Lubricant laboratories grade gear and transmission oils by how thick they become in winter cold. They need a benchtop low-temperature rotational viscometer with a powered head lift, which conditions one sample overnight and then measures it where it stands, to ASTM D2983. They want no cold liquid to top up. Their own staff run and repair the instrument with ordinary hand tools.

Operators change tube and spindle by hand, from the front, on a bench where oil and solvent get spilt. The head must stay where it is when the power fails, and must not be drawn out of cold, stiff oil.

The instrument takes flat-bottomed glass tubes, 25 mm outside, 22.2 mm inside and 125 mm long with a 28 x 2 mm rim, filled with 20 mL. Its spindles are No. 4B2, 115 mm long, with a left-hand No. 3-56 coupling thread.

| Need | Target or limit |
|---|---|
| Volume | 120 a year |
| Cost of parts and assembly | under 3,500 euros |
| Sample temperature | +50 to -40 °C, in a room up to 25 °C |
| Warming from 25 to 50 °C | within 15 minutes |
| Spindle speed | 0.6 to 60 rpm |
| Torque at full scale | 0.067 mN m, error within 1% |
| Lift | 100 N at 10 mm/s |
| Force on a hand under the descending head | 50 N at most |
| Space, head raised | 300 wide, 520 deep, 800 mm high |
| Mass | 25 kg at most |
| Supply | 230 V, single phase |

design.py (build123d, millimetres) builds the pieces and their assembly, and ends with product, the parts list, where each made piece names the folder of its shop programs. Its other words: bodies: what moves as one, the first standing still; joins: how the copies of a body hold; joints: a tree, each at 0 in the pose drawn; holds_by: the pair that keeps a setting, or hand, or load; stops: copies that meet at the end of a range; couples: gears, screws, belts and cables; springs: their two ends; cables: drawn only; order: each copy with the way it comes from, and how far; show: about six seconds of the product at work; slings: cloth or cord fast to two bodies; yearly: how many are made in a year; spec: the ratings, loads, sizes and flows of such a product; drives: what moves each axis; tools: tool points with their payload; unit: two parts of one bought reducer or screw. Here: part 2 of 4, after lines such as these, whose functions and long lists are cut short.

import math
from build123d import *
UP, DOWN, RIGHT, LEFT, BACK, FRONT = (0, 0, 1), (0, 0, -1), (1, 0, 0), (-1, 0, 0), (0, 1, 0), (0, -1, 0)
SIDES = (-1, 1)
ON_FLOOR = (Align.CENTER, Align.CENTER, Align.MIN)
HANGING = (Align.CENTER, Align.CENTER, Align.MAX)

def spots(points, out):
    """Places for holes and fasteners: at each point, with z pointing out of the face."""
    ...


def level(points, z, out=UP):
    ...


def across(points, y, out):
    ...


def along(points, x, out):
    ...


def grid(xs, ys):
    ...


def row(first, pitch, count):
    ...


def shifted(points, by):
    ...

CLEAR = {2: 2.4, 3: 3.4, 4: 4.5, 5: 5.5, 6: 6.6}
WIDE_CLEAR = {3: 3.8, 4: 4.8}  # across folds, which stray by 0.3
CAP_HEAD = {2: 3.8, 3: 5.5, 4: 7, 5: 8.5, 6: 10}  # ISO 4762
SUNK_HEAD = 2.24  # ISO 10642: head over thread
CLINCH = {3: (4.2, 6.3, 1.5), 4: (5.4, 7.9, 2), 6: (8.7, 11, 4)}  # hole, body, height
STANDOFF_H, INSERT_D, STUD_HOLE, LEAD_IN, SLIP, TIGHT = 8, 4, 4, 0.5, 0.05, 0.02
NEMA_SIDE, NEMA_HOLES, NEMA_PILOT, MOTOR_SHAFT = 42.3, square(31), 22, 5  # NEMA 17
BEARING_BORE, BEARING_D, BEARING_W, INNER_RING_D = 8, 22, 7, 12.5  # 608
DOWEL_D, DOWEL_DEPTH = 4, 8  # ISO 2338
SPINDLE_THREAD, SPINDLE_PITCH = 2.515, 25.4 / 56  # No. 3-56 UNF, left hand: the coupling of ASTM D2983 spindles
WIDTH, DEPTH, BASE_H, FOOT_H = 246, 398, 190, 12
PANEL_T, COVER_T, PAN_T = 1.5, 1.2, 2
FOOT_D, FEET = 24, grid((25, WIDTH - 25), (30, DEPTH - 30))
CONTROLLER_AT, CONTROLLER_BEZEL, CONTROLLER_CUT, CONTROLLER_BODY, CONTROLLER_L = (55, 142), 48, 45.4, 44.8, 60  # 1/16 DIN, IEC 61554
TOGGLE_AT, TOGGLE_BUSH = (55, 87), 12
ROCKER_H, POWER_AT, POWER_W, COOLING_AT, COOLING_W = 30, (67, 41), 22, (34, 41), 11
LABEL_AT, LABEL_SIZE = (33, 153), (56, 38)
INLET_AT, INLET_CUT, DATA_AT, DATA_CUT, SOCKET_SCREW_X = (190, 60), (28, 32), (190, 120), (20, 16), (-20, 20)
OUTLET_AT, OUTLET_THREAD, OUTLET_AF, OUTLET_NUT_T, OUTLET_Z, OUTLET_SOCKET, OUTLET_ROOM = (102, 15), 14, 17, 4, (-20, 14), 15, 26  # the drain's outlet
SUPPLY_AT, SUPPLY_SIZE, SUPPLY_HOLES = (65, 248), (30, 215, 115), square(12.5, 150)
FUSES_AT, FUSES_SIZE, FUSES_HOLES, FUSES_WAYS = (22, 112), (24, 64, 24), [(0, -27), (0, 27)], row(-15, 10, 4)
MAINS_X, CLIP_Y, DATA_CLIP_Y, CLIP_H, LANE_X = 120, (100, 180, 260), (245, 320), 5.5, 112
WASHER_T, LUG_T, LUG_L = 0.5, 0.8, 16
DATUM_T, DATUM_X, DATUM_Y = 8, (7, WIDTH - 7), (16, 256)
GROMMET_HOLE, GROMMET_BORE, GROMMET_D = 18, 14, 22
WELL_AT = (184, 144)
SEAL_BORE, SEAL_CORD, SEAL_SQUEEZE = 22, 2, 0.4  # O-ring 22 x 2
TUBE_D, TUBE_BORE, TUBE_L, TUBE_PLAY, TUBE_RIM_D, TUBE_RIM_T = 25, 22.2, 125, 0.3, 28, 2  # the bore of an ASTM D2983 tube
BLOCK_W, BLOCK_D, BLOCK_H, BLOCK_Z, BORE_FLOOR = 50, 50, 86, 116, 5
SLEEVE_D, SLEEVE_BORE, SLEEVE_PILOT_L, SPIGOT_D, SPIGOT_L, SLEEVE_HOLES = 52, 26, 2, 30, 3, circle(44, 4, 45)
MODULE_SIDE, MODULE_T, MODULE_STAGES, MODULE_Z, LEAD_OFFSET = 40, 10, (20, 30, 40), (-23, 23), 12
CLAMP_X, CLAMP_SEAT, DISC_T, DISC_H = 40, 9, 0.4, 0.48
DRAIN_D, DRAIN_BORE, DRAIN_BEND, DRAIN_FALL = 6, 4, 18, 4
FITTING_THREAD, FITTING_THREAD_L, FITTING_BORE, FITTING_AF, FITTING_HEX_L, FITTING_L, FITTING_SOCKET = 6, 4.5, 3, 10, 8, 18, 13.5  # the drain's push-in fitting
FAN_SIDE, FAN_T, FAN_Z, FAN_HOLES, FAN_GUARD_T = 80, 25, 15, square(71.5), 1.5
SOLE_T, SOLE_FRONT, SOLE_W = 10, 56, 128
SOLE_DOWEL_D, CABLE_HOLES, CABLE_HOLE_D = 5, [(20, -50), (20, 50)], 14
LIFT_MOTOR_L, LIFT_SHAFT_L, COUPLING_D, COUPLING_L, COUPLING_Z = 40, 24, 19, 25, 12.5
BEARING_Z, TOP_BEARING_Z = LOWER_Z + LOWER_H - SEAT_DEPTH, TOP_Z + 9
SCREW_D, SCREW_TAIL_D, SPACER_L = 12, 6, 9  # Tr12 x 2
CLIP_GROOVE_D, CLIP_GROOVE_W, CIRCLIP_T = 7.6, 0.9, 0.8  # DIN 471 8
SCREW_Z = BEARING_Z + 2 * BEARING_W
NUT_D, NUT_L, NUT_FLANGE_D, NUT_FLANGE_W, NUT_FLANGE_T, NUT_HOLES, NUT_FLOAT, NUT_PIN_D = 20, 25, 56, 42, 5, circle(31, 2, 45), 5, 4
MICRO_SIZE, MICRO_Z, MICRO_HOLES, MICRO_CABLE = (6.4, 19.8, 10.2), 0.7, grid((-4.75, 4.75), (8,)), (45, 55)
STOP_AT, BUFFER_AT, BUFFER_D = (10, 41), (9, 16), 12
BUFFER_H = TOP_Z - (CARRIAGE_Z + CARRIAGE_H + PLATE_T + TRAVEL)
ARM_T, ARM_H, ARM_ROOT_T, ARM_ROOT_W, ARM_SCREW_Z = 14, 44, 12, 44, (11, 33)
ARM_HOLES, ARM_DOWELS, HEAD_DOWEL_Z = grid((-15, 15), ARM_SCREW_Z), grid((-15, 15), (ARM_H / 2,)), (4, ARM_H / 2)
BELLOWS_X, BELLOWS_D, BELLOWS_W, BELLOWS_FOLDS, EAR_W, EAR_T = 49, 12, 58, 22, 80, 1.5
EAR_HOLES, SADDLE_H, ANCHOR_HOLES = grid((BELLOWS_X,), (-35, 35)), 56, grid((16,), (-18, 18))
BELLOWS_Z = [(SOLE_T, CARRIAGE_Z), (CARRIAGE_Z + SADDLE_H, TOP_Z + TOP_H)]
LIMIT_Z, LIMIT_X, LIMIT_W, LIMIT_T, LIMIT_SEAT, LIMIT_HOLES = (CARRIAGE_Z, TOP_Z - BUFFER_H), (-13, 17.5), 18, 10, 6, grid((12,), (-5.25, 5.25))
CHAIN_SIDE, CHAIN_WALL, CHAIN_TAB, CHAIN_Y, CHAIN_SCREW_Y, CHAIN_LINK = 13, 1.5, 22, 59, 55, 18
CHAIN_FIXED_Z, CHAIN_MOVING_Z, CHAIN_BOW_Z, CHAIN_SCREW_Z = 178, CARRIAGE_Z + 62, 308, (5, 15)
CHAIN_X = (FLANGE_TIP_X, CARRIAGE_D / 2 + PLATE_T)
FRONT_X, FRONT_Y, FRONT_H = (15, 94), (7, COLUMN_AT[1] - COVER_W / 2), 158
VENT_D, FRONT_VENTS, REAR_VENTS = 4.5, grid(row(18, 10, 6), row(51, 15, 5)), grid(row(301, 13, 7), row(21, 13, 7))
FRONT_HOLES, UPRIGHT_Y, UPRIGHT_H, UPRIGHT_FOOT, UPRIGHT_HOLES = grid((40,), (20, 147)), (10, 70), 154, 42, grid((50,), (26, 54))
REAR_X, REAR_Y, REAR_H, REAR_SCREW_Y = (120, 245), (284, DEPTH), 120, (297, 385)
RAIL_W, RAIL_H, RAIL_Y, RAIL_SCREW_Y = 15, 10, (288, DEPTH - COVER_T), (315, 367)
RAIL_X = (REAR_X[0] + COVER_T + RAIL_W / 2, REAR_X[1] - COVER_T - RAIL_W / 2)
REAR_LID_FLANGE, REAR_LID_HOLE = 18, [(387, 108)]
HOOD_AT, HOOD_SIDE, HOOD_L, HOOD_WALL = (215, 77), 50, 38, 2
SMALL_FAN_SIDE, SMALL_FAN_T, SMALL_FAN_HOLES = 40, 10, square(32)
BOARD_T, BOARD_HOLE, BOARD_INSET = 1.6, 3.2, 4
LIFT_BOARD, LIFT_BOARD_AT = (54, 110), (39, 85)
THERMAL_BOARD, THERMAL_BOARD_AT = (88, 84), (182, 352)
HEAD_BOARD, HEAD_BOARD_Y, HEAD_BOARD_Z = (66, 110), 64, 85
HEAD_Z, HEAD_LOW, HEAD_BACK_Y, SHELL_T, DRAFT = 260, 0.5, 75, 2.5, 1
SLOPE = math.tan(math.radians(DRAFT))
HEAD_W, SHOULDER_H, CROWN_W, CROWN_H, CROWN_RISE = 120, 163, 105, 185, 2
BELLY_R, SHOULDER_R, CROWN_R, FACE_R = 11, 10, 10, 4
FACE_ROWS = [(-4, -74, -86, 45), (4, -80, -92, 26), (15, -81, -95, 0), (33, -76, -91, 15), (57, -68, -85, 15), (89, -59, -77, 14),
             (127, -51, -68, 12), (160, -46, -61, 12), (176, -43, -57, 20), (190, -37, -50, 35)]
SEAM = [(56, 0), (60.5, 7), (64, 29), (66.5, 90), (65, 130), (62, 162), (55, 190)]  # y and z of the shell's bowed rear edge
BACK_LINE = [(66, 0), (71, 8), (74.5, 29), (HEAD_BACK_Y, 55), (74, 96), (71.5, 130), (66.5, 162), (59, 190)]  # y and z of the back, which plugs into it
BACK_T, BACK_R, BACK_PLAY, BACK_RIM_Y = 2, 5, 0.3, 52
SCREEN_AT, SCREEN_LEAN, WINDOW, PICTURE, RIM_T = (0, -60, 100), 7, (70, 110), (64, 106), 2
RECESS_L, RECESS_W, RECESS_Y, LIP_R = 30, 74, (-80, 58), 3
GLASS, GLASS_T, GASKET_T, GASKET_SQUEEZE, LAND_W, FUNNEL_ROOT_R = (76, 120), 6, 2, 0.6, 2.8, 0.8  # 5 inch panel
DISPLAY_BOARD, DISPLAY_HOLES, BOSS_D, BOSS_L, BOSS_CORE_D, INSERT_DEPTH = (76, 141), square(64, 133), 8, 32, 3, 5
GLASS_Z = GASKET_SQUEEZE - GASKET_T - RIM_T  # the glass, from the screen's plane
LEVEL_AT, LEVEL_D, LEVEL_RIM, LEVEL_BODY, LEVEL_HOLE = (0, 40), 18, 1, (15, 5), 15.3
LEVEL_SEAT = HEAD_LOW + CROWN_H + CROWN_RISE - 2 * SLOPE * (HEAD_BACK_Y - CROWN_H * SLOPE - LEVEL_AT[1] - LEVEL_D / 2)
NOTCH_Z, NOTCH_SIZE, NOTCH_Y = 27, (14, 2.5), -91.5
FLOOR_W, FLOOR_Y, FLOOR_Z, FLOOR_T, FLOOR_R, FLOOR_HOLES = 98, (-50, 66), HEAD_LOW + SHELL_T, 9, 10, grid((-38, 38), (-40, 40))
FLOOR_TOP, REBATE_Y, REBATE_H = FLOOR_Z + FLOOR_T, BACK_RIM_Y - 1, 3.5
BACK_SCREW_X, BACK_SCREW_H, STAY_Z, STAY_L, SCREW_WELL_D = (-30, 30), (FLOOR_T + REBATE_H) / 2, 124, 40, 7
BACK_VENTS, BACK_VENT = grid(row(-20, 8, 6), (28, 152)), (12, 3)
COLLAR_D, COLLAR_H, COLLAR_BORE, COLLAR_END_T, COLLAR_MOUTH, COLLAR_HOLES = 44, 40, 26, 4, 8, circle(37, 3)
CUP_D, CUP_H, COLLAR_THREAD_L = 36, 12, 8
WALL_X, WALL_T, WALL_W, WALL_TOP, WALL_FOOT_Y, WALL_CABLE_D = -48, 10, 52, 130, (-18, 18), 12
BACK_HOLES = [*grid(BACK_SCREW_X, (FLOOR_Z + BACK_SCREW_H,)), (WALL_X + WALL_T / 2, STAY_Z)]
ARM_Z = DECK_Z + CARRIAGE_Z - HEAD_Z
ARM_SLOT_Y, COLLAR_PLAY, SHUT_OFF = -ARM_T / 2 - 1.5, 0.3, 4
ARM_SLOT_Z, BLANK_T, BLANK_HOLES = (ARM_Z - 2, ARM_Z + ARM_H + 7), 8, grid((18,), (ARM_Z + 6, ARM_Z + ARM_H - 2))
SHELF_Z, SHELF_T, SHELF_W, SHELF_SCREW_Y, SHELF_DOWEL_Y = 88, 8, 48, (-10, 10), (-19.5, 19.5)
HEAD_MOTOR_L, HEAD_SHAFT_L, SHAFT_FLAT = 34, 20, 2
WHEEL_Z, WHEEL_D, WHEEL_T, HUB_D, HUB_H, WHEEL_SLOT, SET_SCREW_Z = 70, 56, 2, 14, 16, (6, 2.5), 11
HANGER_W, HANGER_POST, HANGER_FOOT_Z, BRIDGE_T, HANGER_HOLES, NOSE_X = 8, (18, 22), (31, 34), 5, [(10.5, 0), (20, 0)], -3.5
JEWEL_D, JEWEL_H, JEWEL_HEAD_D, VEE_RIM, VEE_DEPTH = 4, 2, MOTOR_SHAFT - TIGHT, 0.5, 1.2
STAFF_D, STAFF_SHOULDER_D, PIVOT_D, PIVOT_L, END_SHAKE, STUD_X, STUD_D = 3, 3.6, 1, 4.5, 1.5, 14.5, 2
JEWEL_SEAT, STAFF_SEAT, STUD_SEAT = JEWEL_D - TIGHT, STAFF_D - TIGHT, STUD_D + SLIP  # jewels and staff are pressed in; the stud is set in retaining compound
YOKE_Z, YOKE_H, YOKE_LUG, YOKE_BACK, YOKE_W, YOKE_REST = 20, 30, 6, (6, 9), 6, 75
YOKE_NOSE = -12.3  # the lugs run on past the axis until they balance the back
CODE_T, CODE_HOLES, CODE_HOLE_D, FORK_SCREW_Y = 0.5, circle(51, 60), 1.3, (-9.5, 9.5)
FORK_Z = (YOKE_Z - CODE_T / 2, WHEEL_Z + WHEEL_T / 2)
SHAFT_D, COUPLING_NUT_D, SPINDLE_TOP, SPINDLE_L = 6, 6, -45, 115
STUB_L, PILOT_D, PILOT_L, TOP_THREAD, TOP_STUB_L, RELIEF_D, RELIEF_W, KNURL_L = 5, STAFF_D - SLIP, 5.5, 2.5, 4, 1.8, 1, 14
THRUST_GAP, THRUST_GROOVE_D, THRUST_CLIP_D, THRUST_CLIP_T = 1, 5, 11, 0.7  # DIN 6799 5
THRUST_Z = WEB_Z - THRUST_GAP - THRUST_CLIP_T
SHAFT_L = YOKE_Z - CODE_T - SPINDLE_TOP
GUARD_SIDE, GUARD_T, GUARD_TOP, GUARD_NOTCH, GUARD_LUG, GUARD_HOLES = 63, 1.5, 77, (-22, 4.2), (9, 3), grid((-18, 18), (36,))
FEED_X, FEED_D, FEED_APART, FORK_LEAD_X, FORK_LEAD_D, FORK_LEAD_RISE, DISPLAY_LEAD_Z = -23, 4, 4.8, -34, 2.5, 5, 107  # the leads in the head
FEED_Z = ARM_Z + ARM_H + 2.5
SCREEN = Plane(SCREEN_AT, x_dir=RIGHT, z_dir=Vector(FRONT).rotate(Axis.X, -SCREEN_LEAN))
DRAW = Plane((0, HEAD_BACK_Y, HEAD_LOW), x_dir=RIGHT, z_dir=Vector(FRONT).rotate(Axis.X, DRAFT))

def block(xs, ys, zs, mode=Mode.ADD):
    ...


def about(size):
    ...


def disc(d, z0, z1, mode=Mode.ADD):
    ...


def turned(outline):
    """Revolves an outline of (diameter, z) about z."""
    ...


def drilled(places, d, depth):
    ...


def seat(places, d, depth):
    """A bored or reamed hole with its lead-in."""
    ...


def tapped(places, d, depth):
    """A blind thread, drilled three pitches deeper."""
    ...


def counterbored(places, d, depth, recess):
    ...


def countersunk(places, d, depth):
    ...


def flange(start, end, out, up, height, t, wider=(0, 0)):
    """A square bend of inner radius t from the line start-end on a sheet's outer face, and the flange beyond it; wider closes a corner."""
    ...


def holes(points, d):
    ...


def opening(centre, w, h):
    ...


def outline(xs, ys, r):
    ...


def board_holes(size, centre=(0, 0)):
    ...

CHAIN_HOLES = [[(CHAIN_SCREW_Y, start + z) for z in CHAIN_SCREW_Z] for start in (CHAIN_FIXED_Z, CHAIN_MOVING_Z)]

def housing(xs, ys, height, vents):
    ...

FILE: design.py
def make_board_bracket():
    x = FRONT_X[0] + COVER_T
    with BuildPart() as bracket:
        block((x, x + PANEL_T), UPRIGHT_Y, (2 * PANEL_T, UPRIGHT_H))
        flange((x, UPRIGHT_Y[0], 2 * PANEL_T), (x, UPRIGHT_Y[1], 2 * PANEL_T), DOWN, RIGHT, UPRIGHT_FOOT, PANEL_T)
        drilled(along(FRONT_HOLES + board_holes(LIFT_BOARD, LIFT_BOARD_AT), x, LEFT), CLINCH[3][0], PANEL_T)
        drilled(level(UPRIGHT_HOLES, PANEL_T), WIDE_CLEAR[4], PANEL_T)
    return bracket.part


def make_rear_housing():
    with BuildPart() as shell:
        housing(REAR_X, REAR_Y, REAR_H, REAR_VENTS)
        feet = grid(REAR_SCREW_Y, (RAIL_H / 2,))
        drilled(along(feet + REAR_LID_HOLE, REAR_X[0], LEFT) + along(feet, REAR_X[1], RIGHT), WIDE_CLEAR[3], COVER_T)
    return shell.part


def make_rear_lid():
    x, top = REAR_X[0] + 3 * COVER_T, REAR_H - COVER_T - 0.3
    with BuildPart() as lid:
        block((x, REAR_X[1] - COVER_T - 0.3), (DEPTH - COVER_T, DEPTH), (0, top))
        flange((x, DEPTH, RAIL_H + 2), (x, DEPTH, top), LEFT, FRONT, REAR_LID_FLANGE, COVER_T)
        drilled(across([HOOD_AT], DEPTH, BACK), SMALL_FAN_SIDE - 2, COVER_T)
        drilled(across(shifted(SMALL_FAN_HOLES, HOOD_AT), DEPTH, BACK), CLEAR[3], COVER_T)
        drilled(across(grid(RAIL_X, (RAIL_H / 2,)), DEPTH, BACK), WIDE_CLEAR[3], COVER_T)
        drilled(along(REAR_LID_HOLE, REAR_X[0] + COVER_T, LEFT), CLINCH[3][0], COVER_T)
    return lid.part


def make_housing_rail():
    with BuildPart() as rail:
        block(about(RAIL_W), (RAIL_Y[0] - RAIL_Y[1], 0), about(RAIL_H))
        drilled(level([(0, y - RAIL_Y[1]) for y in RAIL_SCREW_Y], RAIL_H / 2), 3, RAIL_H)
        tapped(along([(y - RAIL_Y[1], 0) for y in REAR_SCREW_Y], RAIL_W / 2, RIGHT) + across([(0, 0)], 0, BACK), 3, 6)
    return rail.part


def hood_section(z, inset):
    """The hood narrows toward its mouth, most from below."""
    taper = z / HOOD_L
    with BuildSketch(Plane.XY.offset(z)) as section:
        half = HOOD_SIDE / 2 - inset
        outline((-half + taper, half - taper), (-half + 7 * taper, half - taper), 5 - inset)
    return section.sketch


def make_fan_hood():
    with BuildPart() as hood:
        loft([hood_section(0, 0), hood_section(HOOD_L, 0)])
        fillet(hood.edges().group_by(Axis.Z)[-1], 3)
        loft([hood_section(0, HOOD_WALL), hood_section(HOOD_L - HOOD_WALL, HOOD_WALL)], mode=Mode.SUBTRACT)
        for x, y in SMALL_FAN_HOLES:  # screw bosses in the corners
            block((x * 0.8, x * 1.42), (y * 0.8, y * 1.34), (0, 12))
        drilled(level(SMALL_FAN_HOLES, 0, DOWN), 2.3, 10)
        with BuildSketch(Plane.XY.offset(HOOD_L)):  # grille
            with Locations(*grid((0,), row(-12, 6, 6))):
                SlotOverall(36, 3.5)
        extrude(amount=-HOOD_WALL, mode=Mode.SUBTRACT)
    return hood.part


def bare_board(size):
    with BuildPart() as board:
        with BuildSketch():
            RectangleRounded(*size, 2)
            holes(board_holes(size), BOARD_HOLE)
        extrude(amount=BOARD_T)
    return board.part


def make_lift_board():
    return bare_board(LIFT_BOARD)


def make_thermal_board():
    return bare_board(THERMAL_BOARD)


def make_head_board():
    return bare_board(HEAD_BOARD)


# Head

def head_outline(plane, inset):
    """The head from behind: a rounded belly, upright sides, leaning shoulders and a slightly arched crown."""
    right = [(HEAD_W / 2, 0), (HEAD_W / 2, SHOULDER_H), (CROWN_W / 2, CROWN_H)]
    left = [(-x, h) for x, h in right]
    with BuildSketch(plane) as section:
        with BuildLine():
            Polyline(*left[::-1], *right)
            ThreePointArc(right[-1], (0, CROWN_H + CROWN_RISE), left[-1])
        make_face()
        for h, r in ((0, BELLY_R), (SHOULDER_H, SHOULDER_R), (CROWN_H, CROWN_R)):
            fillet([v for v in section.vertices() if abs(v.Y - h) < 0.01], r)
        if inset:
            offset(amount=-inset)
    return section.sketch


def face_section(z, corner, nose, lean, wall):
    """A plan of the full, bowed face, or of its inner side."""
    half, steep = HEAD_W / 2 + 1, math.tan(math.radians(lean))
    corner, nose = corner + wall * math.hypot(1, steep, 3 * (corner - nose) / half), nose + wall * math.hypot(1, steep)
    with BuildSketch(Plane.XY.offset(z)) as section:
        with BuildLine():
            Spline([(half * u, nose + (corner - nose) * abs(u) ** 3) for u in (-1, -0.8, -0.55, -0.3, 0, 0.3, 0.55, 0.8, 1)])
            Polyline((half, corner), (half, HEAD_W), (-half, HEAD_W), (-half, corner))
        make_face()
    return section.sketch


def screen_section(out, width, ys, r=1.5):
    with BuildSketch(SCREEN.offset(out)) as section:
        outline(about(width), ys, r)
    return section.sketch


def behind(line, reach=100):
    """All that lies behind a curve of y and z."""
    (y0, z0), (y1, z1) = line[0], line[-1]
    with BuildPart() as space:
        with BuildSketch(Plane.YZ.offset(-reach)):
            with BuildLine():
                Spline(line)
                Polyline((y1, z1), (y1, z1 + reach), (y1 + reach, z1 + reach), (y1 + reach, z0 - reach), (y0, z0 - reach), (y0, z0))
            make_face()
        extrude(amount=2 * reach)
    return space.part


def drafted(places, d, length, draft=DRAFT, mode=Mode.ADD):
    """Cones that start at d across, and widen with depth by the draft."""
    with Locations(*places):
        Cone(d / 2 + length * math.tan(math.radians(draft)), d / 2, length, align=HANGING, mode=mode)


def window_edges(part):
    """Where the screen's funnel meets the bowed face."""
    bowed = max((face for face in part.faces() if face.inner_wires() and face.geom_type != GeomType.PLANE), key=lambda face: face.area)
    return bowed.inner_wires()[0].edges()


def head_body(wall=0):
    with BuildPart() as body:
        extrude(head_outline(DRAW, wall), HEAD_BACK_Y - min(nose for _, _, nose, _ in FACE_ROWS) + FACE_R, taper=DRAFT)
        loft([face_section(*r, wall) for r in FACE_ROWS], mode=Mode.INTERSECT)
        fillet(body.faces().sort_by(Axis.Y)[0].edges(), FACE_R - wall)
    return body.part


DISPLAY_BOSSES = [SCREEN.location * place for place in level(DISPLAY_HOLES, GLASS_Z - GLASS_T, DOWN)]


def display_bosses():
    """They are cored along the draw; their ends lean with the display, and are drilled square to it for the inserts."""
    axes = spots([(boss * Pos(0, 0, -INSERT_DEPTH / 2)).position - DRAW.z_dir * INSERT_DEPTH for boss in DISPLAY_BOSSES], -DRAW.z_dir)
    with BuildPart() as bosses:
        drafted(axes, BOSS_D, BOSS_L)
        drafted(axes, BOSS_CORE_D, BOSS_L, -DRAFT / 2, Mode.SUBTRACT)
        split(bisect_by=SCREEN.offset(GLASS_Z - GLASS_T))
    return bosses.part


def head_skin():
    """The outside of the shell, with the window's funnel and the notch in the chin."""
    with BuildPart() as skin:
        add(head_body())
        loft([screen_section(-RIM_T, WINDOW[0], about(WINDOW[1])), screen_section(RECESS_L, RECESS_W, RECESS_Y)], mode=Mode.SUBTRACT)
        fillet(window_edges(skin), LIP_R)
        with BuildSketch(Plane.XZ.offset(-NOTCH_Y)):
            with Locations((0, NOTCH_Z)):
                SlotOverall(*NOTCH_SIZE)
        extrude(amount=SHELL_T, taper=-5 * DRAFT, mode=Mode.SUBTRACT)
    return skin.part


def head_room():
    """The hollow of the shell, less the funnel round the screen and the display's bosses."""
    w = LAND_W
    with BuildPart() as room:
        add(head_body(SHELL_T))
        loft([screen_section(-RIM_T, WINDOW[0] + 2 * w, (-WINDOW[1] / 2 - 1.2 * w, WINDOW[1] / 2 + w), 3),
              screen_section(RECESS_L, RECESS_W + 2 * w, (RECESS_Y[0] - 1.2 * w, RECESS_Y[1] + w), 3)], mode=Mode.SUBTRACT)
        fillet(window_edges(room), FUNNEL_ROOT_R)
        add(display_bosses(), mode=Mode.SUBTRACT)
    return room.part


def arm_slot():  # open to the seam, so that the shell slides off while the head stays on its arm, and its mould needs no slide
    low, high = ARM_SLOT_Z
    fall, rise = ((HEAD_BACK_Y - ARM_SLOT_Y) * math.tan(math.radians(SHUT_OFF + side * DRAFT)) for side in SIDES)
    with BuildPart() as slot:
        with BuildSketch(Plane.YZ.offset(WALL_X)) as section:
            Polygon((ARM_SLOT_Y, low), (HEAD_BACK_Y, low - fall), (HEAD_BACK_Y, high + rise), (ARM_SLOT_Y, high), align=None)
            fillet(section.vertices().group_by(Axis.X)[0], 2)
        extrude(amount=-HEAD_W)
        split(bisect_by=Plane((-HEAD_W / 2, ARM_SLOT_Y, 0), z_dir=Vector(RIGHT).rotate(Axis.Z, SHUT_OFF)))
    return slot.part


def collar_slot():  # open to the seam likewise; its round end sets the shell on the collar
    r = COLLAR_D / 2 + COLLAR_PLAY
    start, mouth = Vector(r, 0).rotate(Axis.Z, -SHUT_OFF), r / math.cos(math.radians(SHUT_OFF)) + HEAD_BACK_Y * math.tan(math.radians(SHUT_OFF))
    with BuildPart() as slot:
        with BuildSketch(Plane.XY.offset(FLOOR_TOP)):
            with BuildLine():
                ThreePointArc((-start.X, start.Y), (0, -r), start)
                Polyline(start, (mouth, HEAD_BACK_Y), (-mouth, HEAD_BACK_Y), (-start.X, start.Y))
            make_face()
        extrude(amount=-COLLAR_H)
        split(bisect_by=Plane((0, -r, 0), z_dir=Vector(UP).rotate(Axis.X, DRAFT - SHUT_OFF)))
    return slot.part


def make_slot_cover():  # closes the slot behind the arm
    with BuildPart() as cover:
        with BuildSketch(Plane.YZ):
            outline((ARM_T / 2 + 0.5, BACK_RIM_Y - 0.5), (ARM_SLOT_Z[0] - 5, ARM_SLOT_Z[1] + 7), 2)
            holes(BLANK_HOLES, WIDE_CLEAR[3])
        extrude(amount=-BLANK_T)
    return cover.part


# Drilled after moulding: places, diameter and depth
SHELL_HOLES = [(DISPLAY_BOSSES, INSERT_D, INSERT_DEPTH), (level(FLOOR_HOLES, HEAD_LOW, DOWN), CLEAR[3], 2 * SHELL_T), (level([LEVEL_AT], LEVEL_SEAT), LEVEL_HOLE, 4 * SHELL_T)]


def make_head_shell():  # one gloss moulding, open behind, and slotted for the arm and the collar
    with BuildPart() as shell:
        add(head_skin())
        for hollow in (head_room(), behind(SEAM), arm_slot(), collar_slot()):
            add(hollow, mode=Mode.SUBTRACT)
        for places, d, depth in SHELL_HOLES:
            drilled(places, d, depth)
        with Locations(*[boss * Pos(0, 0, -INSERT_DEPTH) for boss in DISPLAY_BOSSES]):  # the drill's point runs out in the cored hole
            Cone(0, INSERT_D / 2, 0.3 * INSERT_D, align=HANGING, mode=Mode.SUBTRACT)
    return shell.part


def make_display_gasket():
    with BuildPart() as gasket:
        with BuildSketch():
            Rectangle(*GLASS)
            opening((0, 0), *PICTURE)
        extrude(amount=-GASKET_T)
    return gasket.part


BOARD_BOSSES = across(board_holes(HEAD_BOARD, (0, HEAD_BOARD_Z)), HEAD_BOARD_Y, FRONT)
BACK_SEATS = across(BACK_HOLES, FLOOR_Y[1] + BACK_T, BACK)


def back_body(wall=0):
    """A shallow bowed tray whose rim fits the shell's mouth; it starts a wall ahead of that rim."""
    start = BACK_RIM_Y - BACK_T
    inset = (HEAD_BACK_Y - BACK_RIM_Y) * SLOPE + SHELL_T + BACK_PLAY + wall
    with BuildPart() as body:
        extrude(head_outline(Plane((0, start, HEAD_LOW - (HEAD_BACK_Y - BACK_RIM_Y) * SLOPE), x_dir=LEFT, z_dir=BACK), inset), HEAD_BACK_Y + BACK_T - start, taper=DRAFT)
        add(behind(shifted(BACK_LINE, (-wall, 0))), mode=Mode.SUBTRACT)
        fillet(body.faces().sort_by(Axis.Y)[-1].edges(), BACK_R - wall)
    return body.part


def back_skin():  # with wells for its three screws
    with BuildPart() as skin:
        add(back_body())
        drafted([place * Rot(180, 0, 0) for place in BACK_SEATS], SCREW_WELL_D, HEAD_BACK_Y - FLOOR_Y[1], mode=Mode.SUBTRACT)
    return skin.part


def back_room():  # less the wells' walls and the board's bosses
    with BuildPart() as room:
        add(back_body(BACK_T))
        drafted(across(BACK_HOLES, FLOOR_Y[1], FRONT), SCREW_WELL_D + 2 * BACK_T, HEAD_BACK_Y - FLOOR_Y[1], mode=Mode.SUBTRACT)
        drafted(BOARD_BOSSES, BOSS_D, HEAD_BACK_Y - HEAD_BOARD_Y, mode=Mode.SUBTRACT)
        with Locations(*BOARD_BOSSES):
            Cylinder(INSERT_D / 2, INSERT_DEPTH, align=HANGING)
        with Locations(*[boss for boss in BOARD_BOSSES if boss.position.Z < HEAD_BOARD_Z]):  # the taller two are cored on down to the wall
            Cylinder(INSERT_D / 2 - 0.3, HEAD_BACK_Y - HEAD_BOARD_Y - BACK_T, align=HANGING)
    return room.part


def back_openings():
    with BuildPart() as openings:
        with BuildSketch(Plane.XZ.offset(-BACK_RIM_Y)):
            with Locations(*BACK_HOLES):
                Circle(CLEAR[3] / 2)
            with Locations(*BACK_VENTS):
                SlotOverall(*BACK_VENT, rotation=90)
        extrude(amount=BACK_RIM_Y - HEAD_BACK_Y - BACK_T)
    return openings.part


def make_head_back():
    with BuildPart() as back:
        add(back_skin())
        split(bisect_by=Plane((0, BACK_RIM_Y, 0), z_dir=BACK))
        for hollow in (back_room(), back_openings()):
            add(hollow, mode=Mode.SUBTRACT)
    return back.part


WALL_FOOT_HOLES = grid((WALL_X + WALL_T / 2,), WALL_FOOT_Y)
SHELF_HOLES, SHELF_DOWELS = (grid(ys, (SHELF_Z + SHELF_T / 2,)) for ys in (SHELF_SCREW_Y, SHELF_DOWEL_Y))
HEAD_DOWELS = shifted(grid((0,), HEAD_DOWEL_Z), (0, ARM_Z))


def make_head_floor():  # it shuts the shell's slot behind the collar; the back's rim lies in its rebate
    with BuildPart() as floor:
        with BuildSketch():
            outline(about(FLOOR_W), FLOOR_Y, FLOOR_R)
            holes(FLOOR_HOLES + GUARD_HOLES, 3)
            holes(COLLAR_HOLES, CLEAR[3])
        extrude(amount=FLOOR_T)
        block(about(FLOOR_W), (REBATE_Y, FLOOR_Y[1]), (0, REBATE_H), Mode.SUBTRACT)
        tapped(across(grid(BACK_SCREW_X, (BACK_SCREW_H,)), FLOOR_Y[1], BACK), 3, 7)
        seat(level([(0, 0)], 0, DOWN), SPIGOT_D, FLOOR_T)
        countersunk(level(WALL_FOOT_HOLES, 0, DOWN), 4, FLOOR_T)
    return floor.part


def make_head_wall():
    with BuildPart() as wall:
        block((0, WALL_T), about(WALL_W), (FLOOR_TOP, WALL_TOP))
        drilled(along([(0, ARM_Z + z) for z in ARM_SCREW_Z], 0, LEFT), 5, WALL_T)
        drilled(along(grid(FORK_SCREW_Y, FORK_Z) + BLANK_HOLES, 0, LEFT), 3, WALL_T)
        counterbored(along(SHELF_HOLES, 0, LEFT), 4, WALL_T, 4.5)
        seat(along(HEAD_DOWELS, 0, LEFT) + along(SHELF_DOWELS, WALL_T, RIGHT), DOWEL_D + SLIP, WALL_T)
        seat(along([(0, ARM_Z + ARM_H + 2)], 0, LEFT), WALL_CABLE_D, WALL_T)
        tapped(level(grid((WALL_T / 2,), WALL_FOOT_Y), FLOOR_TOP, DOWN), 4, 9)
        tapped(across([(WALL_T / 2, STAY_Z)], WALL_W / 2, BACK), 3, 7)
    return wall.part


def make_motor_shelf():  # NEMA 17 face, built face down
    back = WALL_X + WALL_T
    with BuildPart() as shelf:
        block((back, SHELF_W / 2), about(SHELF_W), (0, SHELF_T))
        seat(level([(0, 0)], 0, DOWN), NEMA_PILOT + SLIP, SHELF_T)
        counterbored(level(NEMA_HOLES, SHELF_T), 3, SHELF_T, SHELF_T - 4)
        tapped(along(grid(SHELF_SCREW_Y, (SHELF_T / 2,)), back, LEFT), 4, 8)
        seat(along(grid(SHELF_DOWEL_Y, (SHELF_T / 2,)), back, LEFT), DOWEL_D - TIGHT, DOWEL_DEPTH + 1)
    return shelf.part


def make_collar():  # its mouth catches the shaft when the spindle is knocked aside, and its web the thrust clip when it is pushed up
    pilot, low, web = SPIGOT_D - SLIP, -COLLAR_H, CUP_H - COLLAR_H
    with BuildPart() as collar:
        turned([(CUP_D, low), (COLLAR_D - 2, low), (COLLAR_D, low + 1), (COLLAR_D, 0), (pilot, 0), (pilot, SPIGOT_L - LEAD_IN), (pilot - 2 * LEAD_IN, SPIGOT_L),
                (COLLAR_BORE, SPIGOT_L), (COLLAR_BORE, web + COLLAR_END_T), (COLLAR_MOUTH, web + COLLAR_END_T), (COLLAR_MOUTH, web), (CUP_D, web)])
        tapped(level(COLLAR_HOLES, 0), 3, COLLAR_THREAD_L)
    return collar.part


def lead_clip(centre, width, d, ys):
    """The bore of a clip that holds leads side by side, with a mouth to snap them in from above."""
    with BuildSketch(Plane.XZ.offset(-ys[0])) as bore:
        with Locations(centre):
            SlotOverall(width, d) if width > d else Circle(d / 2)
            Rectangle(0.75 * d, d, align=(Align.CENTER, Align.MIN))
    extrude(bore.sketch, ys[1] - ys[0], dir=BACK, mode=Mode.SUBTRACT)


def make_pickup_guard():  # slides on from behind; it keeps the leads and their slack off wheel, hairspring and code disc, and carries their clips
    half, wall, (lug_w, lug_t) = GUARD_SIDE / 2, GUARD_T, GUARD_LUG
    with BuildPart() as guard:
        with BuildSketch(Plane.XY.offset(FLOOR_TOP)):
            RectangleRounded(GUARD_SIDE, GUARD_SIDE, 2 * wall)
        extrude(amount=GUARD_TOP - FLOOR_TOP)
        with BuildSketch(Plane.XY.offset(FLOOR_TOP)):
            outline(about(GUARD_SIDE - 2 * wall), (-GUARD_SIDE, half - wall), wall)
        extrude(amount=GUARD_TOP - FLOOR_TOP - wall, mode=Mode.SUBTRACT)
        with BuildSketch(Plane.XY.offset(FLOOR_TOP)):  # room for the wheel's hub and the forks
            with Locations((0, -half)):
                SlotCenterToCenter(GUARD_SIDE, HUB_D + 3, rotation=90)
            with Locations(GUARD_NOTCH):
                Rectangle(GUARD_SIDE, GUARD_SIDE, align=(Align.MAX, Align.MAX))
        extrude(amount=GUARD_TOP, mode=Mode.SUBTRACT)
        for x, y in GUARD_HOLES:
            block((x - lug_w / 2, x + lug_w / 2), (half, y + lug_w / 2), (FLOOR_TOP, FLOOR_TOP + lug_t))
        drilled(level(GUARD_HOLES, FLOOR_TOP + lug_t), CLEAR[3], lug_t)
        ys, pair = (SHELF_W / 2 + 2, half - wall), FEED_APART + FEED_D
        block((FEED_X - pair / 2 - wall, FEED_X + pair / 2 + wall), ys, (GUARD_TOP, FEED_Z + FEED_D / 2 + wall))
        lead_clip((FEED_X, FEED_Z), pair + 0.2, FEED_D + 0.2, ys)
        for z in FORK_Z:
            ys, z = (WALL_W / 2 - 8, WALL_W / 2 - 3), z + FORK_LEAD_RISE
            block((FORK_LEAD_X - 2.7, -half), ys, (z - 3, z + 1))
            lead_clip((FORK_LEAD_X, z), 0, FORK_LEAD_D + 0.2, ys)
    return guard.part


def make_slotted_wheel():  # one bore takes the motor's shaft and the ring jewel's head; it is set on the shaft with a feeler on the thrust clip
    with BuildPart() as wheel:
        turned([(MOTOR_SHAFT + 2 * LEAD_IN, 0), (WHEEL_D, 0), (WHEEL_D, WHEEL_T), (HUB_D, WHEEL_T), (HUB_D, HUB_H - LEAD_IN), (HUB_D - 2 * LEAD_IN, HUB_H),
                (MOTOR_SHAFT + 2 * LEAD_IN, HUB_H), (MOTOR_SHAFT, HUB_H - LEAD_IN), (MOTOR_SHAFT, LEAD_IN)])
        drilled(level(HANGER_HOLES, WHEEL_T), CLEAR[2], WHEEL_T)
        drilled(across([(0, SET_SCREW_Z)], -HUB_D / 2, FRONT), 3, HUB_D / 2)
        with BuildSketch():
            with Locations((0, WHEEL_D / 2)):
                SlotOverall(2 * WHEEL_SLOT[0], WHEEL_SLOT[1], rotation=90)
        extrude(amount=WHEEL_T, mode=Mode.SUBTRACT)
    return wheel.part


def c_section(nose, back, zs, gap, r):
    """A C that opens toward -x: its two lugs reach past the axis, and gap lies between them."""
    with BuildSketch(Plane.XZ) as section:
        Polygon((nose, zs[0]), (back[1], zs[0]), (back[1], zs[1]), (nose, zs[1]), (nose, gap[1]), (back[0], gap[1]), (back[0], gap[0]), (nose, gap[0]), align=None)
        fillet([v for v in section.vertices() if abs(v.X - back[0]) < 0.01], r)
    return section.sketch


def make_pivot_hanger():  # turns with the wheel; carries the spring's stud, and both jewels in one reamed line
    low, foot = (z - WHEEL_Z for z in HANGER_FOOT_Z)
    with BuildPart() as hanger:
        extrude(c_section(NOSE_X, HANGER_POST, (low, 0), (foot, -BRIDGE_T), 2.4), HANGER_W / 2, both=True)
        drilled(level(HANGER_HOLES[:1], 0), 2, BRIDGE_T)
        tapped(level(HANGER_HOLES[1:], 0), 2, 5)
        drilled(level([(STUD_X, 0)], 0), STUD_SEAT, BRIDGE_T)
        seat(level([(0, 0)], 0), JEWEL_SEAT, -low)
    return hanger.part


def make_yoke():  # reaches round the hanger's foot, with its centre of mass on the axis; staff and sensing shaft stand in one reamed line
    with BuildPart() as yoke:
        extrude(c_section(YOKE_NOSE, YOKE_BACK, (0, YOKE_H), (YOKE_LUG, YOKE_H - YOKE_LUG), 2.4), YOKE_W / 2, both=True)
        seat(level([(0, 0)], YOKE_H), STAFF_SEAT, YOKE_H)
    return yoke.part

def make_code_disc():  # its fork sees 240 edges a turn, and their direction
    with BuildPart() as code:
        with BuildSketch():
            Circle(WHEEL_D / 2)
            holes(CODE_HOLES, CODE_HOLE_D)
            holes([(0, 0)], STAFF_D + 0.1)
        extrude(amount=-CODE_T)
    return code.part


def stub(d, shoulder, length, way):
    """A threaded stub with its relief and lead, as (diameter, z) from the shoulder to the tip."""
    return [(RELIEF_D, shoulder), (RELIEF_D, shoulder + way * RELIEF_W), (d, shoulder + way * RELIEF_W),
            (d, shoulder + way * (length - 0.4)), (d - 0.8, shoulder + way * length), (0, shoulder + way * length)]


def make_sensing_shaft():  # knurled below the collar: it is held there, and lifted off its jewel, while a spindle is screwed on
    groove, pilot_end = (THRUST_Z - SPINDLE_TOP - SLIP, THRUST_Z - SPINDLE_TOP + THRUST_CLIP_T), SHAFT_L + PILOT_L
    with BuildPart() as shaft:
        turned([*stub(SPINDLE_THREAD, 0, STUB_L, -1)[::-1], (SHAFT_D, 0), (SHAFT_D, groove[0]), (THRUST_GROOVE_D, groove[0]), (THRUST_GROOVE_D, groove[1]), (SHAFT_D, groove[1]),
                (SHAFT_D, SHAFT_L), (PILOT_D, SHAFT_L), (PILOT_D, pilot_end - 0.3), (PILOT_D - 0.6, pilot_end), *stub(TOP_THREAD, pilot_end, TOP_STUB_L, 1)])
    return shaft.part


# Bought parts, to their catalogue sizes

def hexagon(across_flats, z0, z1, mode=Mode.ADD):
    with BuildSketch(Plane.XY.offset(z0)) as section:
        RegularPolygon(across_flats / 2, 6, major_radius=False)
    extrude(section.sketch, z1 - z0, mode=mode)


def shank(d, length):
    return [(0, -length), (0.78 * d, -length), (d, 0.11 * d - length)]


def make_cap_screw(d, length):
    with BuildPart() as screw:
        turned(shank(d, length) + [(d, 0), (CAP_HEAD[d], 0), (CAP_HEAD[d], 0.9 * d), (CAP_HEAD[d] - 0.2 * d, d), (0, d)])
        hexagon(0.8 * d, 0.45 * d, d, Mode.SUBTRACT)
    return screw.part


def make_button_screw(d, length):
    with BuildPart() as screw:
        with BuildSketch(Plane.XZ):
            with BuildLine():
                Polyline((0.4 * d, 0.55 * d), (0, 0.55 * d), *[(w / 2, z) for w, z in shank(d, length)], (d / 2, 0), (0.95 * d, 0), (0.95 * d, 0.08 * d))
                RadiusArc((0.95 * d, 0.08 * d), (0.4 * d, 0.55 * d), -d)
            make_face()
        revolve(axis=Axis.Z)
        hexagon(0.62 * d, 0.2 * d, d, Mode.SUBTRACT)
    return screw.part


def make_sunk_screw(d, length):
    with BuildPart() as screw:
        turned(shank(d, length) + [(d, (1 - SUNK_HEAD) * d / 2), (SUNK_HEAD * d, 0), (0, 0)])
        hexagon(0.62 * d, -0.42 * d, 0, Mode.SUBTRACT)
    return screw.part


def make_set_screw(d, length):
    with BuildPart() as screw:
        turned(shank(d, length) + [(d, 0), (0, 0)])
        hexagon(d / 2, -0.39 * length, 0, Mode.SUBTRACT)
    return screw.part


def make_tapping_screw():
    with BuildPart() as screw:
        turned([(0, -19), (0.6, -19), (2.9, -16.7), (2.9, 0), (5.5, 0), (5.5, 1.4), (3.6, 2.4), (0, 2.4)])
        for size in ((3, 0.7), (0.7, 3)):
            block(about(size[0]), about(size[1]), (1.1, 3), Mode.SUBTRACT)
    return screw.part


def make_stop_bolt():
    with BuildPart() as bolt:
        turned(shank(6, 30) + [(6, 0), (0, 0)])
        hexagon(10, 0, 4)
    return bolt.part


def make_nut(d, across_flats, height):
    with BuildPart() as nut:
        hexagon(across_flats, 0, height)
        disc(d, 0, height, Mode.SUBTRACT)
    return nut.part


def make_clinch_nut(d):
    hole, body, height = CLINCH[d]
    with BuildPart() as nut:
        turned([(d, -0.9), (hole, -0.9), (hole, 0), (body, 0), (body, height), (d, height)])
    return nut.part


def make_pin(d, length):
    with BuildPart() as pin:
        disc(d, 0, length)
        chamfer(pin.edges().filter_by(GeomType.CIRCLE), min(d / 10, LEAD_IN))
    return pin.part


def make_stud(d, length):
    with BuildPart() as stud:
        turned([(0, 0), (d, 0), (d, length - 0.12 * d), (0.78 * d, length), (0, length)])
    return stud.part


def make_insert():
    with BuildPart() as insert:
        turned([(3, -4), (INSERT_D, -4), (INSERT_D, 0), (3, 0)])
    return insert.part


def make_disc_spring():  # nearly flat, as fitted
    with BuildPart() as spring:
        turned([(4.2, DISC_H - DISC_T), (10, 0), (10, DISC_T), (4.2, DISC_H)])
    return spring.part


def make_earth_lug():
    with BuildPart() as lug:
        disc(9, 0, LUG_T)
        block((0, 9), about(4), (0, LUG_T))
        block((8, LUG_L), about(5), (0, 6))
        disc(4.3, 0, LUG_T, Mode.SUBTRACT)
    return lug.part


def make_foot():
    with BuildPart() as foot:
        turned([(0, 0), (FOOT_D - 3, 0), (FOOT_D, 1.5), (FOOT_D, 6.5), (6, 6.5), (6, 24), (5, 25), (0, 25)])
    return foot.part


def make_grommet():
    with BuildPart() as grommet:
        turned([(GROMMET_BORE, 2), (GROMMET_D - 2, 2), (GROMMET_D, 0), (GROMMET_HOLE, 0), (GROMMET_HOLE, -PANEL_T),
                (GROMMET_HOLE + 1.6, -PANEL_T), (GROMMET_HOLE - 1, -PANEL_T - 2), (GROMMET_BORE, -PANEL_T - 2)])
    return grommet.part


def make_label():
    with BuildPart() as label:
        with BuildSketch(Plane.YZ):
            RectangleRounded(*LABEL_SIZE, 1)
        extrude(amount=0.3)
    return label.part


# Panel parts lie with z out of the panel and y up.

def make_controller():
    with BuildPart() as controller:
        with BuildSketch():
            RectangleRounded(CONTROLLER_BEZEL, CONTROLLER_BEZEL, 2)
        extrude(amount=4)
        block(about(CONTROLLER_BODY), about(CONTROLLER_BODY), (-CONTROLLER_L, 0))
        block(about(40), (-9, 20), (3.6, 4), Mode.SUBTRACT)
        with BuildSketch(Plane.XY.offset(4)):
            with Locations(*grid(row(-16, 8, 5), (-16,))):
                RectangleRounded(6.5, 6, 1)
        extrude(amount=0.6)
    return controller.part


def make_controller_clamp():
    with BuildPart() as clamp:
        block(about(52), about(52), (-10, 0))
        block(about(CONTROLLER_BODY), about(CONTROLLER_BODY), (-10, 0), Mode.SUBTRACT)
    return clamp.part


def make_toggle():
    with BuildPart() as toggle:
        block(about(18), about(30), (-24, 0))
        turned([(0, 0), (TOGGLE_BUSH, 0), (TOGGLE_BUSH, 10), (4, 10), (5.5, 24), (0, 24)])
        with Locations((0, 0, 24)):
            Sphere(2.9)
    return toggle.part


def make_rocker(width):
    half, behind = ROCKER_H / 2 - 0.1, -PANEL_T
    with BuildPart() as rocker:
        with BuildSketch():
            RectangleRounded(width + 4, ROCKER_H + 2, 1)
        extrude(amount=2)
        with BuildSketch(Plane.YZ):  # the body with its two snap barbs
            edge = [(half, 0), (half, behind), (half + 0.7, behind), (half, behind - 5), (half, -20)]
            Polygon(*edge, *[(-y, z) for y, z in reversed(edge)], align=None)
        extrude(amount=width / 2 - 0.1, both=True)
        with BuildSketch(Plane.YZ):
            Polygon((-11, 2), (11, 2), (11, 3), (0, 4), (-11, 8), align=None)
        extrude(amount=width / 2 - 2, both=True)
    return rocker.part


def make_socket(cut, height, length, mouth):
    with BuildPart() as socket:
        with BuildSketch():
            RectangleRounded(50, height, 5)
            holes(grid(SOCKET_SCREW_X, (0,)), CLEAR[3])
        extrude(amount=2.5)
        block(about(cut[0] - 0.4), about(cut[1] - 0.4), (-length, 0))
        block(about(mouth[0]), about(mouth[1]), (-12, 2.5), Mode.SUBTRACT)
        for x, y, w, h in mouth[2]:
            block((x - w / 2, x + w / 2), (y - h / 2, y + h / 2), (-12, -1))
    return socket.part


def make_mains_inlet():  # IEC 60320 C14
    return make_socket(INLET_CUT, 36, 42, (24, 16.5, [(-7, -2, 2, 4), (7, -2, 2, 4), (0, 2, 2, 4)]))


def make_data_socket():  # USB B
    return make_socket(DATA_CUT, 20, 24, (8.5, 7.8, [(0, 0, 5.6, 3.2)]))


def make_power_supply():
    w, length, h = SUPPLY_SIZE
    with BuildPart() as supply:
        Box(w, length, h, align=ON_FLOOR)
        block((-w / 2, 0), (-length / 2, 16 - length / 2), (8, h - 8), Mode.SUBTRACT)  # the terminal row
        for z in row(14, 10.8, 10):
            block((-8, 0), (-length / 2, 16 - length / 2), (z - 6, z - 5))
        drilled(along([(55, h / 2)], -w / 2, LEFT), 58, 2)
        drilled(level(SUPPLY_HOLES, 0, DOWN), 4, 5)
    return supply.part


def make_fuse_block():
    w, length, h = FUSES_SIZE
    with BuildPart() as fuses:
        Box(w, length, 5, align=ON_FLOOR)
        Box(w, length - 22, h, align=ON_FLOOR)
        drilled(level(FUSES_HOLES, 5), CLEAR[4], 5)
    return fuses.part


def make_cable_clip():
    with BuildPart() as clip:
        Box(14, 14, 1.5, align=ON_FLOOR)
        Box(9, 6, CLIP_H + 3, align=ON_FLOOR)
        drilled(across([(0, CLIP_H)], 3, BACK), 6.4, 6)
    return clip.part


def make_fan(side, t, places, hole):
    with BuildPart() as fan:
        with BuildSketch():
            RectangleRounded(side, side, side / 20)
            Circle(side * 0.475, mode=Mode.SUBTRACT)
            holes(places, hole)
        extrude(amount=t)
        disc(side * 0.42, 0, t - 1)
        for turn in (0, 90):
            Box(side - 1, side / 20, t / 10, rotation=(0, 0, turn), align=ON_FLOOR)
        with PolarLocations(side * 0.31, 7):
            with Locations((0, 0, t * 0.55)):
                Box(side * 0.25, t * 0.85, 1, rotation=(40, 0, 0))
    return fan.part


def make_fan_guard(side, places, hole):  # wire rings 6 apart on four spokes
    wire, rings = 1.4, row(side / 2 - 2, -6, round(side / 16))
    with BuildPart() as guard:
        with BuildSketch():
            for r in rings:
                Circle(r + wire / 2)
                Circle(r - wire / 2, mode=Mode.SUBTRACT)
            with PolarLocations(rings[-1], 4, 45):
                Rectangle(math.hypot(*places[0]) - rings[-1], wire, align=(Align.MIN, Align.CENTER))
            with Locations(*places):
                Circle(hole / 2 + wire)
            holes(places, hole)
        extrude(amount=FAN_GUARD_T)
    return guard.part


def make_drain_fitting():  # its face seals on the block, and its collet and O-ring take the tube
    with BuildPart() as fitting:
        disc(FITTING_THREAD, 0, FITTING_THREAD_L)
        chamfer(fitting.edges().sort_by(Axis.Z)[-1], LEAD_IN)
        hexagon(FITTING_AF, -FITTING_HEX_L, 0)
        disc(FITTING_AF - 0.4, -FITTING_L, 0)
        drilled(level([(0, 0)], FITTING_THREAD_L), FITTING_BORE, FITTING_L)
        seat(level([(0, 0)], -FITTING_L, DOWN), DRAIN_D, FITTING_SOCKET)
    return fitting.part


def make_drain_tube():  # from the fitting under the well, falling to the left, and back to the rear panel
    x, z = OUTLET_AT[0], FOOT_H + OUTLET_AT[1]
    top, end = (*WELL_AT, BLOCK_Z - BLOCK_H / 2 - FITTING_L + FITTING_SOCKET - 0.5), (x, DEPTH + OUTLET_Z[0] + OUTLET_SOCKET - 0.5, z)
    with BuildPart() as hose:
        with BuildLine() as way:
            FilletPolyline(top, (*WELL_AT, z + DRAIN_FALL), (x, WELL_AT[1], z), end, radius=DRAIN_BEND)
        with BuildSketch(Plane(top, z_dir=DOWN)) as section:
            Circle(DRAIN_D / 2)
            Circle(DRAIN_BORE / 2, mode=Mode.SUBTRACT)
        sweep(section.sketch, way.line)
    return hose.part


def make_drain_outlet():  # a push-in socket at each end
    inner, outer = OUTLET_Z
    with BuildPart() as outlet:
        disc(OUTLET_THREAD, inner, 0)
        hexagon(OUTLET_AF, 0, OUTLET_NUT_T)
        disc(OUTLET_THREAD - 2, 0, outer)
        drilled(level([(0, 0)], outer), DRAIN_BORE, outer - inner)
        seat(level([(0, 0)], outer) + level([(0, 0)], inner, DOWN), DRAIN_D, OUTLET_SOCKET)
    return outlet.part


def make_drain_plug():
    with BuildPart() as plug:
        turned([(0, -OUTLET_SOCKET), (DRAIN_D - 1, -OUTLET_SOCKET), (DRAIN_D, 0.5 - OUTLET_SOCKET), (DRAIN_D, 13), (10, 13), (10, 17), (0, 17)])
    return plug.part


def make_module():  # the small stage lies on the block
    with BuildPart() as module:
        for k, side in enumerate(MODULE_STAGES):
            block(about(side), (MODULE_T * (k / len(MODULE_STAGES) - 1), 0), about(side))
    return module.part


def make_cover_seal():
    with BuildPart() as ring:
        Torus((SEAL_BORE + SEAL_CORD) / 2, SEAL_CORD / 2)
    return ring.part


def make_thermostat():  # TO-220
    with BuildPart() as thermostat:
        block((-14, 3.5), about(9.6), (0, 1.5))
        block((-14, -4), about(9.6), (0, 4.5))
        disc(CLEAR[3], 0, 1.5, Mode.SUBTRACT)
    return thermostat.part


def make_sample_tube():
    with BuildPart() as tube:
        disc(TUBE_D, 0, TUBE_L)
        disc(TUBE_RIM_D, TUBE_L - TUBE_RIM_T, TUBE_L)
        disc(TUBE_BORE, 1.5, TUBE_L, Mode.SUBTRACT)
        fillet(tube.edges().group_by(Axis.Z)[0], 2)
    return tube.part


def make_stator(length):
    with BuildPart() as stator:
        with BuildSketch() as section:
            Rectangle(NEMA_SIDE, NEMA_SIDE)
            chamfer(section.vertices(), 4)
        extrude(amount=-length)
        disc(NEMA_PILOT, 0, 2)
        disc(26.4, 8 - length, -8, Mode.SUBTRACT)
        disc(MOTOR_SHAFT + 0.1, 2 - length, 2, Mode.SUBTRACT)
        drilled(level(NEMA_HOLES, 0), 3, 5)
    return stator.part


def make_rotor(length, shaft):
    with BuildPart() as rotor:
        disc(MOTOR_SHAFT, 3 - length, shaft)
        disc(26, 8.1 - length, -8.1)
        block(about(MOTOR_SHAFT), (SHAFT_FLAT, MOTOR_SHAFT), (shaft - 15, shaft), Mode.SUBTRACT)
    return rotor.part


def make_coupling():
    with BuildPart() as coupling:
        turned([(MOTOR_SHAFT, 0), (COUPLING_D, 0), (COUPLING_D, COUPLING_L), (SCREW_TAIL_D, COUPLING_L), (SCREW_TAIL_D, COUPLING_L / 2), (MOTOR_SHAFT, COUPLING_L / 2)])
        for zs in ((0, 7), (COUPLING_L - 7, COUPLING_L)):
            block((0, COUPLING_D), about(1), zs, Mode.SUBTRACT)
        for z, side in zip(row(8.5, 2.5, 4), SIDES * 2):
            block((-side * 5, side * COUPLING_D), about(COUPLING_D), (z, z + 0.5), Mode.SUBTRACT)
    return coupling.part


LOCK_NUT_Z = -2 * BEARING_W - SPACER_L  # from the lead screw's lower shoulder


def make_lead_screw():
    top, thread_end, tail = TOP_BEARING_Z - SCREW_Z, LOCK_NUT_Z - 6.5, COUPLING_Z + 13.5 - SCREW_Z
    groove = top + BEARING_W
    with BuildPart() as screw:
        turned([(0, tail), (SCREW_TAIL_D - 1, tail), (SCREW_TAIL_D, tail + LEAD_IN), (SCREW_TAIL_D, thread_end), (BEARING_BORE - 1, thread_end), (BEARING_BORE, thread_end + LEAD_IN),
                (BEARING_BORE, 0), (SCREW_D, 0), (SCREW_D, top), (BEARING_BORE, top),
                (BEARING_BORE, groove), (CLIP_GROOVE_D, groove), (CLIP_GROOVE_D, groove + CLIP_GROOVE_W), (BEARING_BORE, groove + CLIP_GROOVE_W),
                (BEARING_BORE, groove + 2.5), (BEARING_BORE - 1, groove + 3), (0, groove + 3)])
    return screw.part


def make_circlip():
    with BuildPart() as clip:
        disc(10.6, 0, CIRCLIP_T)
        block((0, 7), about(6), (0, CIRCLIP_T))
        disc(CLIP_GROOVE_D, 0, CIRCLIP_T, Mode.SUBTRACT)
        block((0, 7), about(1), (0, CIRCLIP_T), Mode.SUBTRACT)
        drilled(level(grid((5.6,), (-1.7, 1.7)), CIRCLIP_T), 1.2, CIRCLIP_T)
    return clip.part


def make_lead_nut():
    with BuildPart() as nut:
        turned([(SCREW_D + 0.1, -NUT_FLANGE_T), (NUT_FLANGE_D, -NUT_FLANGE_T), (NUT_FLANGE_D, 0), (NUT_D, 0), (NUT_D, NUT_L), (SCREW_D + 0.1, NUT_L)])
        block(about(2 * NUT_FLANGE_D), about(NUT_FLANGE_W), about(4 * NUT_L), Mode.INTERSECT)  # wide enough for both switches, and clear of the rods
        drilled(level(NUT_HOLES, 0), CLEAR[NUT_PIN_D], NUT_FLANGE_T)
    return nut.part


def make_shoulder_screw():
    head = -NUT_FLANGE_T - NUT_FLOAT
    with BuildPart() as screw:
        turned([(0, head - 3), (7, head - 3), (7, head), (NUT_PIN_D, head), (NUT_PIN_D, 0), (3, 0), (3, 4.7), (2.4, 5), (0, 5)])
        hexagon(2, head - 3, head - 1, Mode.SUBTRACT)
    return screw.part


def make_microswitch():  # with its plunger pressed in 0.9 by the nut's flange
    t, length, h = MICRO_SIZE
    with BuildPart() as switch:
        block((-t, 0), about(length), (MICRO_Z, MICRO_Z + h))
        block((-t / 2 - 1, 1 - t / 2), about(3), (0, MICRO_Z))
        drilled(along(MICRO_HOLES, 0, RIGHT), CLEAR[2], t)
    return switch.part


def make_buffer():
    with BuildPart() as buffer:
        turned([(0, -BUFFER_H), (BUFFER_D - 2, -BUFFER_H), (BUFFER_D, 0), (4, 0), (4, 6), (0, 6)])
    return buffer.part


def make_limit_switch():
    with BuildPart() as switch:
        block(LIMIT_X, (0, LIMIT_T), about(LIMIT_W))
        counterbored(across(LIMIT_HOLES, LIMIT_T, BACK), 3, LIMIT_T, LIMIT_T - LIMIT_SEAT)
    return switch.part


def chain_section(y, inset):
    (x0, x1), side = CHAIN_X, CHAIN_SIDE
    middle, reach = (x0 + x1 + side) / 2, (x1 + side - x0) / 2
    with BuildSketch(Plane.XZ.offset(-y)) as section:
        with Locations((middle, CHAIN_BOW_Z)):
            Circle(reach - inset)
            Circle(reach - side + inset, mode=Mode.SUBTRACT)
            Rectangle(2 * reach, reach, align=(Align.CENTER, Align.MAX), mode=Mode.SUBTRACT)
        for x, z in zip(CHAIN_X, (CHAIN_FIXED_Z, CHAIN_MOVING_Z)):
            with Locations((x + inset, z + CHAIN_TAB)):
                Rectangle(side - 2 * inset, CHAIN_BOW_Z - z - CHAIN_TAB, align=(Align.MIN, Align.MIN))
    return section.sketch


def make_cable_chain():
    with BuildPart() as chain:
        extrude(chain_section(CHAIN_Y, 0), CHAIN_SIDE / 2, dir=BACK, both=True)
        extrude(chain_section(CHAIN_Y, CHAIN_WALL), CHAIN_SIDE / 2 - CHAIN_WALL, dir=BACK, both=True, mode=Mode.SUBTRACT)
        ys, inner = (CHAIN_Y - CHAIN_SIDE / 2, CHAIN_Y + CHAIN_SIDE / 2), (CHAIN_Y - 5, CHAIN_Y + 5)
        for x, z, places in zip(CHAIN_X, (CHAIN_FIXED_Z, CHAIN_MOVING_Z), CHAIN_HOLES):
            block((x, x + CHAIN_WALL), ys, (z, z + CHAIN_TAB))
            drilled(along(places, x, LEFT), CLEAR[3], CHAIN_WALL)
            for gap in range(int(z) + CHAIN_TAB + 4, CHAIN_BOW_Z - 12, CHAIN_LINK):
                block((x, x + CHAIN_SIDE), inner, (gap, gap + CHAIN_LINK / 2), Mode.SUBTRACT)
    return chain.part


def make_bellows(k):
    length, flanks = BELLOWS_Z[k][1] - BELLOWS_Z[k][0], 2 * BELLOWS_FOLDS
    crests = [(BELLOWS_X + SIDES[n % 2] * (BELLOWS_D / 2 - 1), EAR_T / 2 + (length - EAR_T) * n / flanks) for n in range(flanks + 1)]
    with BuildPart() as bellows:
        with BuildSketch(Plane.XZ):
            Polygon(*[(x + 0.6, z) for x, z in crests], *[(x - 0.6, z) for x, z in reversed(crests)], align=None)
        extrude(amount=BELLOWS_W / 2, both=True)
        for z in (0, length - EAR_T):  # end plates
            block((BELLOWS_X - BELLOWS_D / 2, BELLOWS_X + BELLOWS_D / 2), about(EAR_W), (z, z + EAR_T))
        drilled(level(EAR_HOLES, length), CLEAR[3], length)
    return bellows.part


def make_cable_bush():
    low = -SOLE_T - PANEL_T - DATUM_T
    with BuildPart() as bush:
        turned([(CABLE_HOLE_D - 2.6, low), (CABLE_HOLE_D - 1, low), (CABLE_HOLE_D - 0.1, low + 1), (CABLE_HOLE_D - 0.1, 0), (CABLE_HOLE_D + 3, 0), (CABLE_HOLE_D + 3, 1.5), (CABLE_HOLE_D - 2.6, 1.5)])
    return bush.part


def make_display():
    with BuildPart() as display:
        block(about(GLASS[0]), about(GLASS[1]), (-GLASS_T, 0))
        block(about(DISPLAY_BOARD[0]), about(DISPLAY_BOARD[1]), (-GLASS_T - BOARD_T, -GLASS_T))
        drilled(level(DISPLAY_HOLES, -GLASS_T), CLEAR[3], BOARD_T)
    return display.part


def make_bubble_level():
    with BuildPart() as vial:
        turned([(0, -LEVEL_BODY[1]), (LEVEL_BODY[0], -LEVEL_BODY[1]), (LEVEL_BODY[0], 0), (LEVEL_D, 0), (LEVEL_D, LEVEL_RIM - 0.5), (LEVEL_D - 1, LEVEL_RIM), (0, LEVEL_RIM)])
    return vial.part


def make_stay():
    with BuildPart() as stay:
        hexagon(5.5, 0, STAY_L)
        turned(shank(3, 6) + [(3, 0), (0, 0)])
        drilled(level([(0, 0)], STAY_L), 3, 8)
    return stay.part


def make_optical_fork():
    with BuildPart() as fork:
        block((0, 2.5), about(26), about(7))
        block((0, 15), about(7), about(13))
        block((8, 15), about(7), about(5), Mode.SUBTRACT)
        drilled(along(grid(FORK_SCREW_Y, (0,)), 0, LEFT), CLEAR[3], 2.5)
    return fork.part


def make_vee_jewel():
    low = HANGER_FOOT_Z[0] - HANGER_FOOT_Z[1]
    with BuildPart() as jewel:
        turned([(0, low), (JEWEL_D - 0.6, low), (JEWEL_D, low + 0.3), (JEWEL_D, 0), (JEWEL_HEAD_D, 0), (JEWEL_HEAD_D, VEE_RIM), (2 * VEE_DEPTH, VEE_RIM), (0, VEE_RIM - VEE_DEPTH)])
    return jewel.part


def make_ring_jewel():
    bore, low = PIVOT_D + 0.06, -BRIDGE_T
    with BuildPart() as jewel:
        turned([(bore + 0.6, low), (JEWEL_D - 0.6, low), (JEWEL_D, low + 0.3), (JEWEL_D, 0), (JEWEL_HEAD_D, 0), (JEWEL_HEAD_D, WHEEL_T),
                (2 * PIVOT_D, WHEEL_T), (2 * PIVOT_D, low + JEWEL_H), (bore, low + JEWEL_H), (bore, low + 0.3)])
    return jewel.part


def make_thrust_clip():
    with BuildPart() as clip:
        disc(THRUST_CLIP_D, 0, THRUST_CLIP_T)
        disc(THRUST_GROOVE_D, 0, THRUST_CLIP_T, Mode.SUBTRACT)
        block((0, THRUST_CLIP_D), about(4.1), (0, THRUST_CLIP_T), Mode.SUBTRACT)
    return clip.part
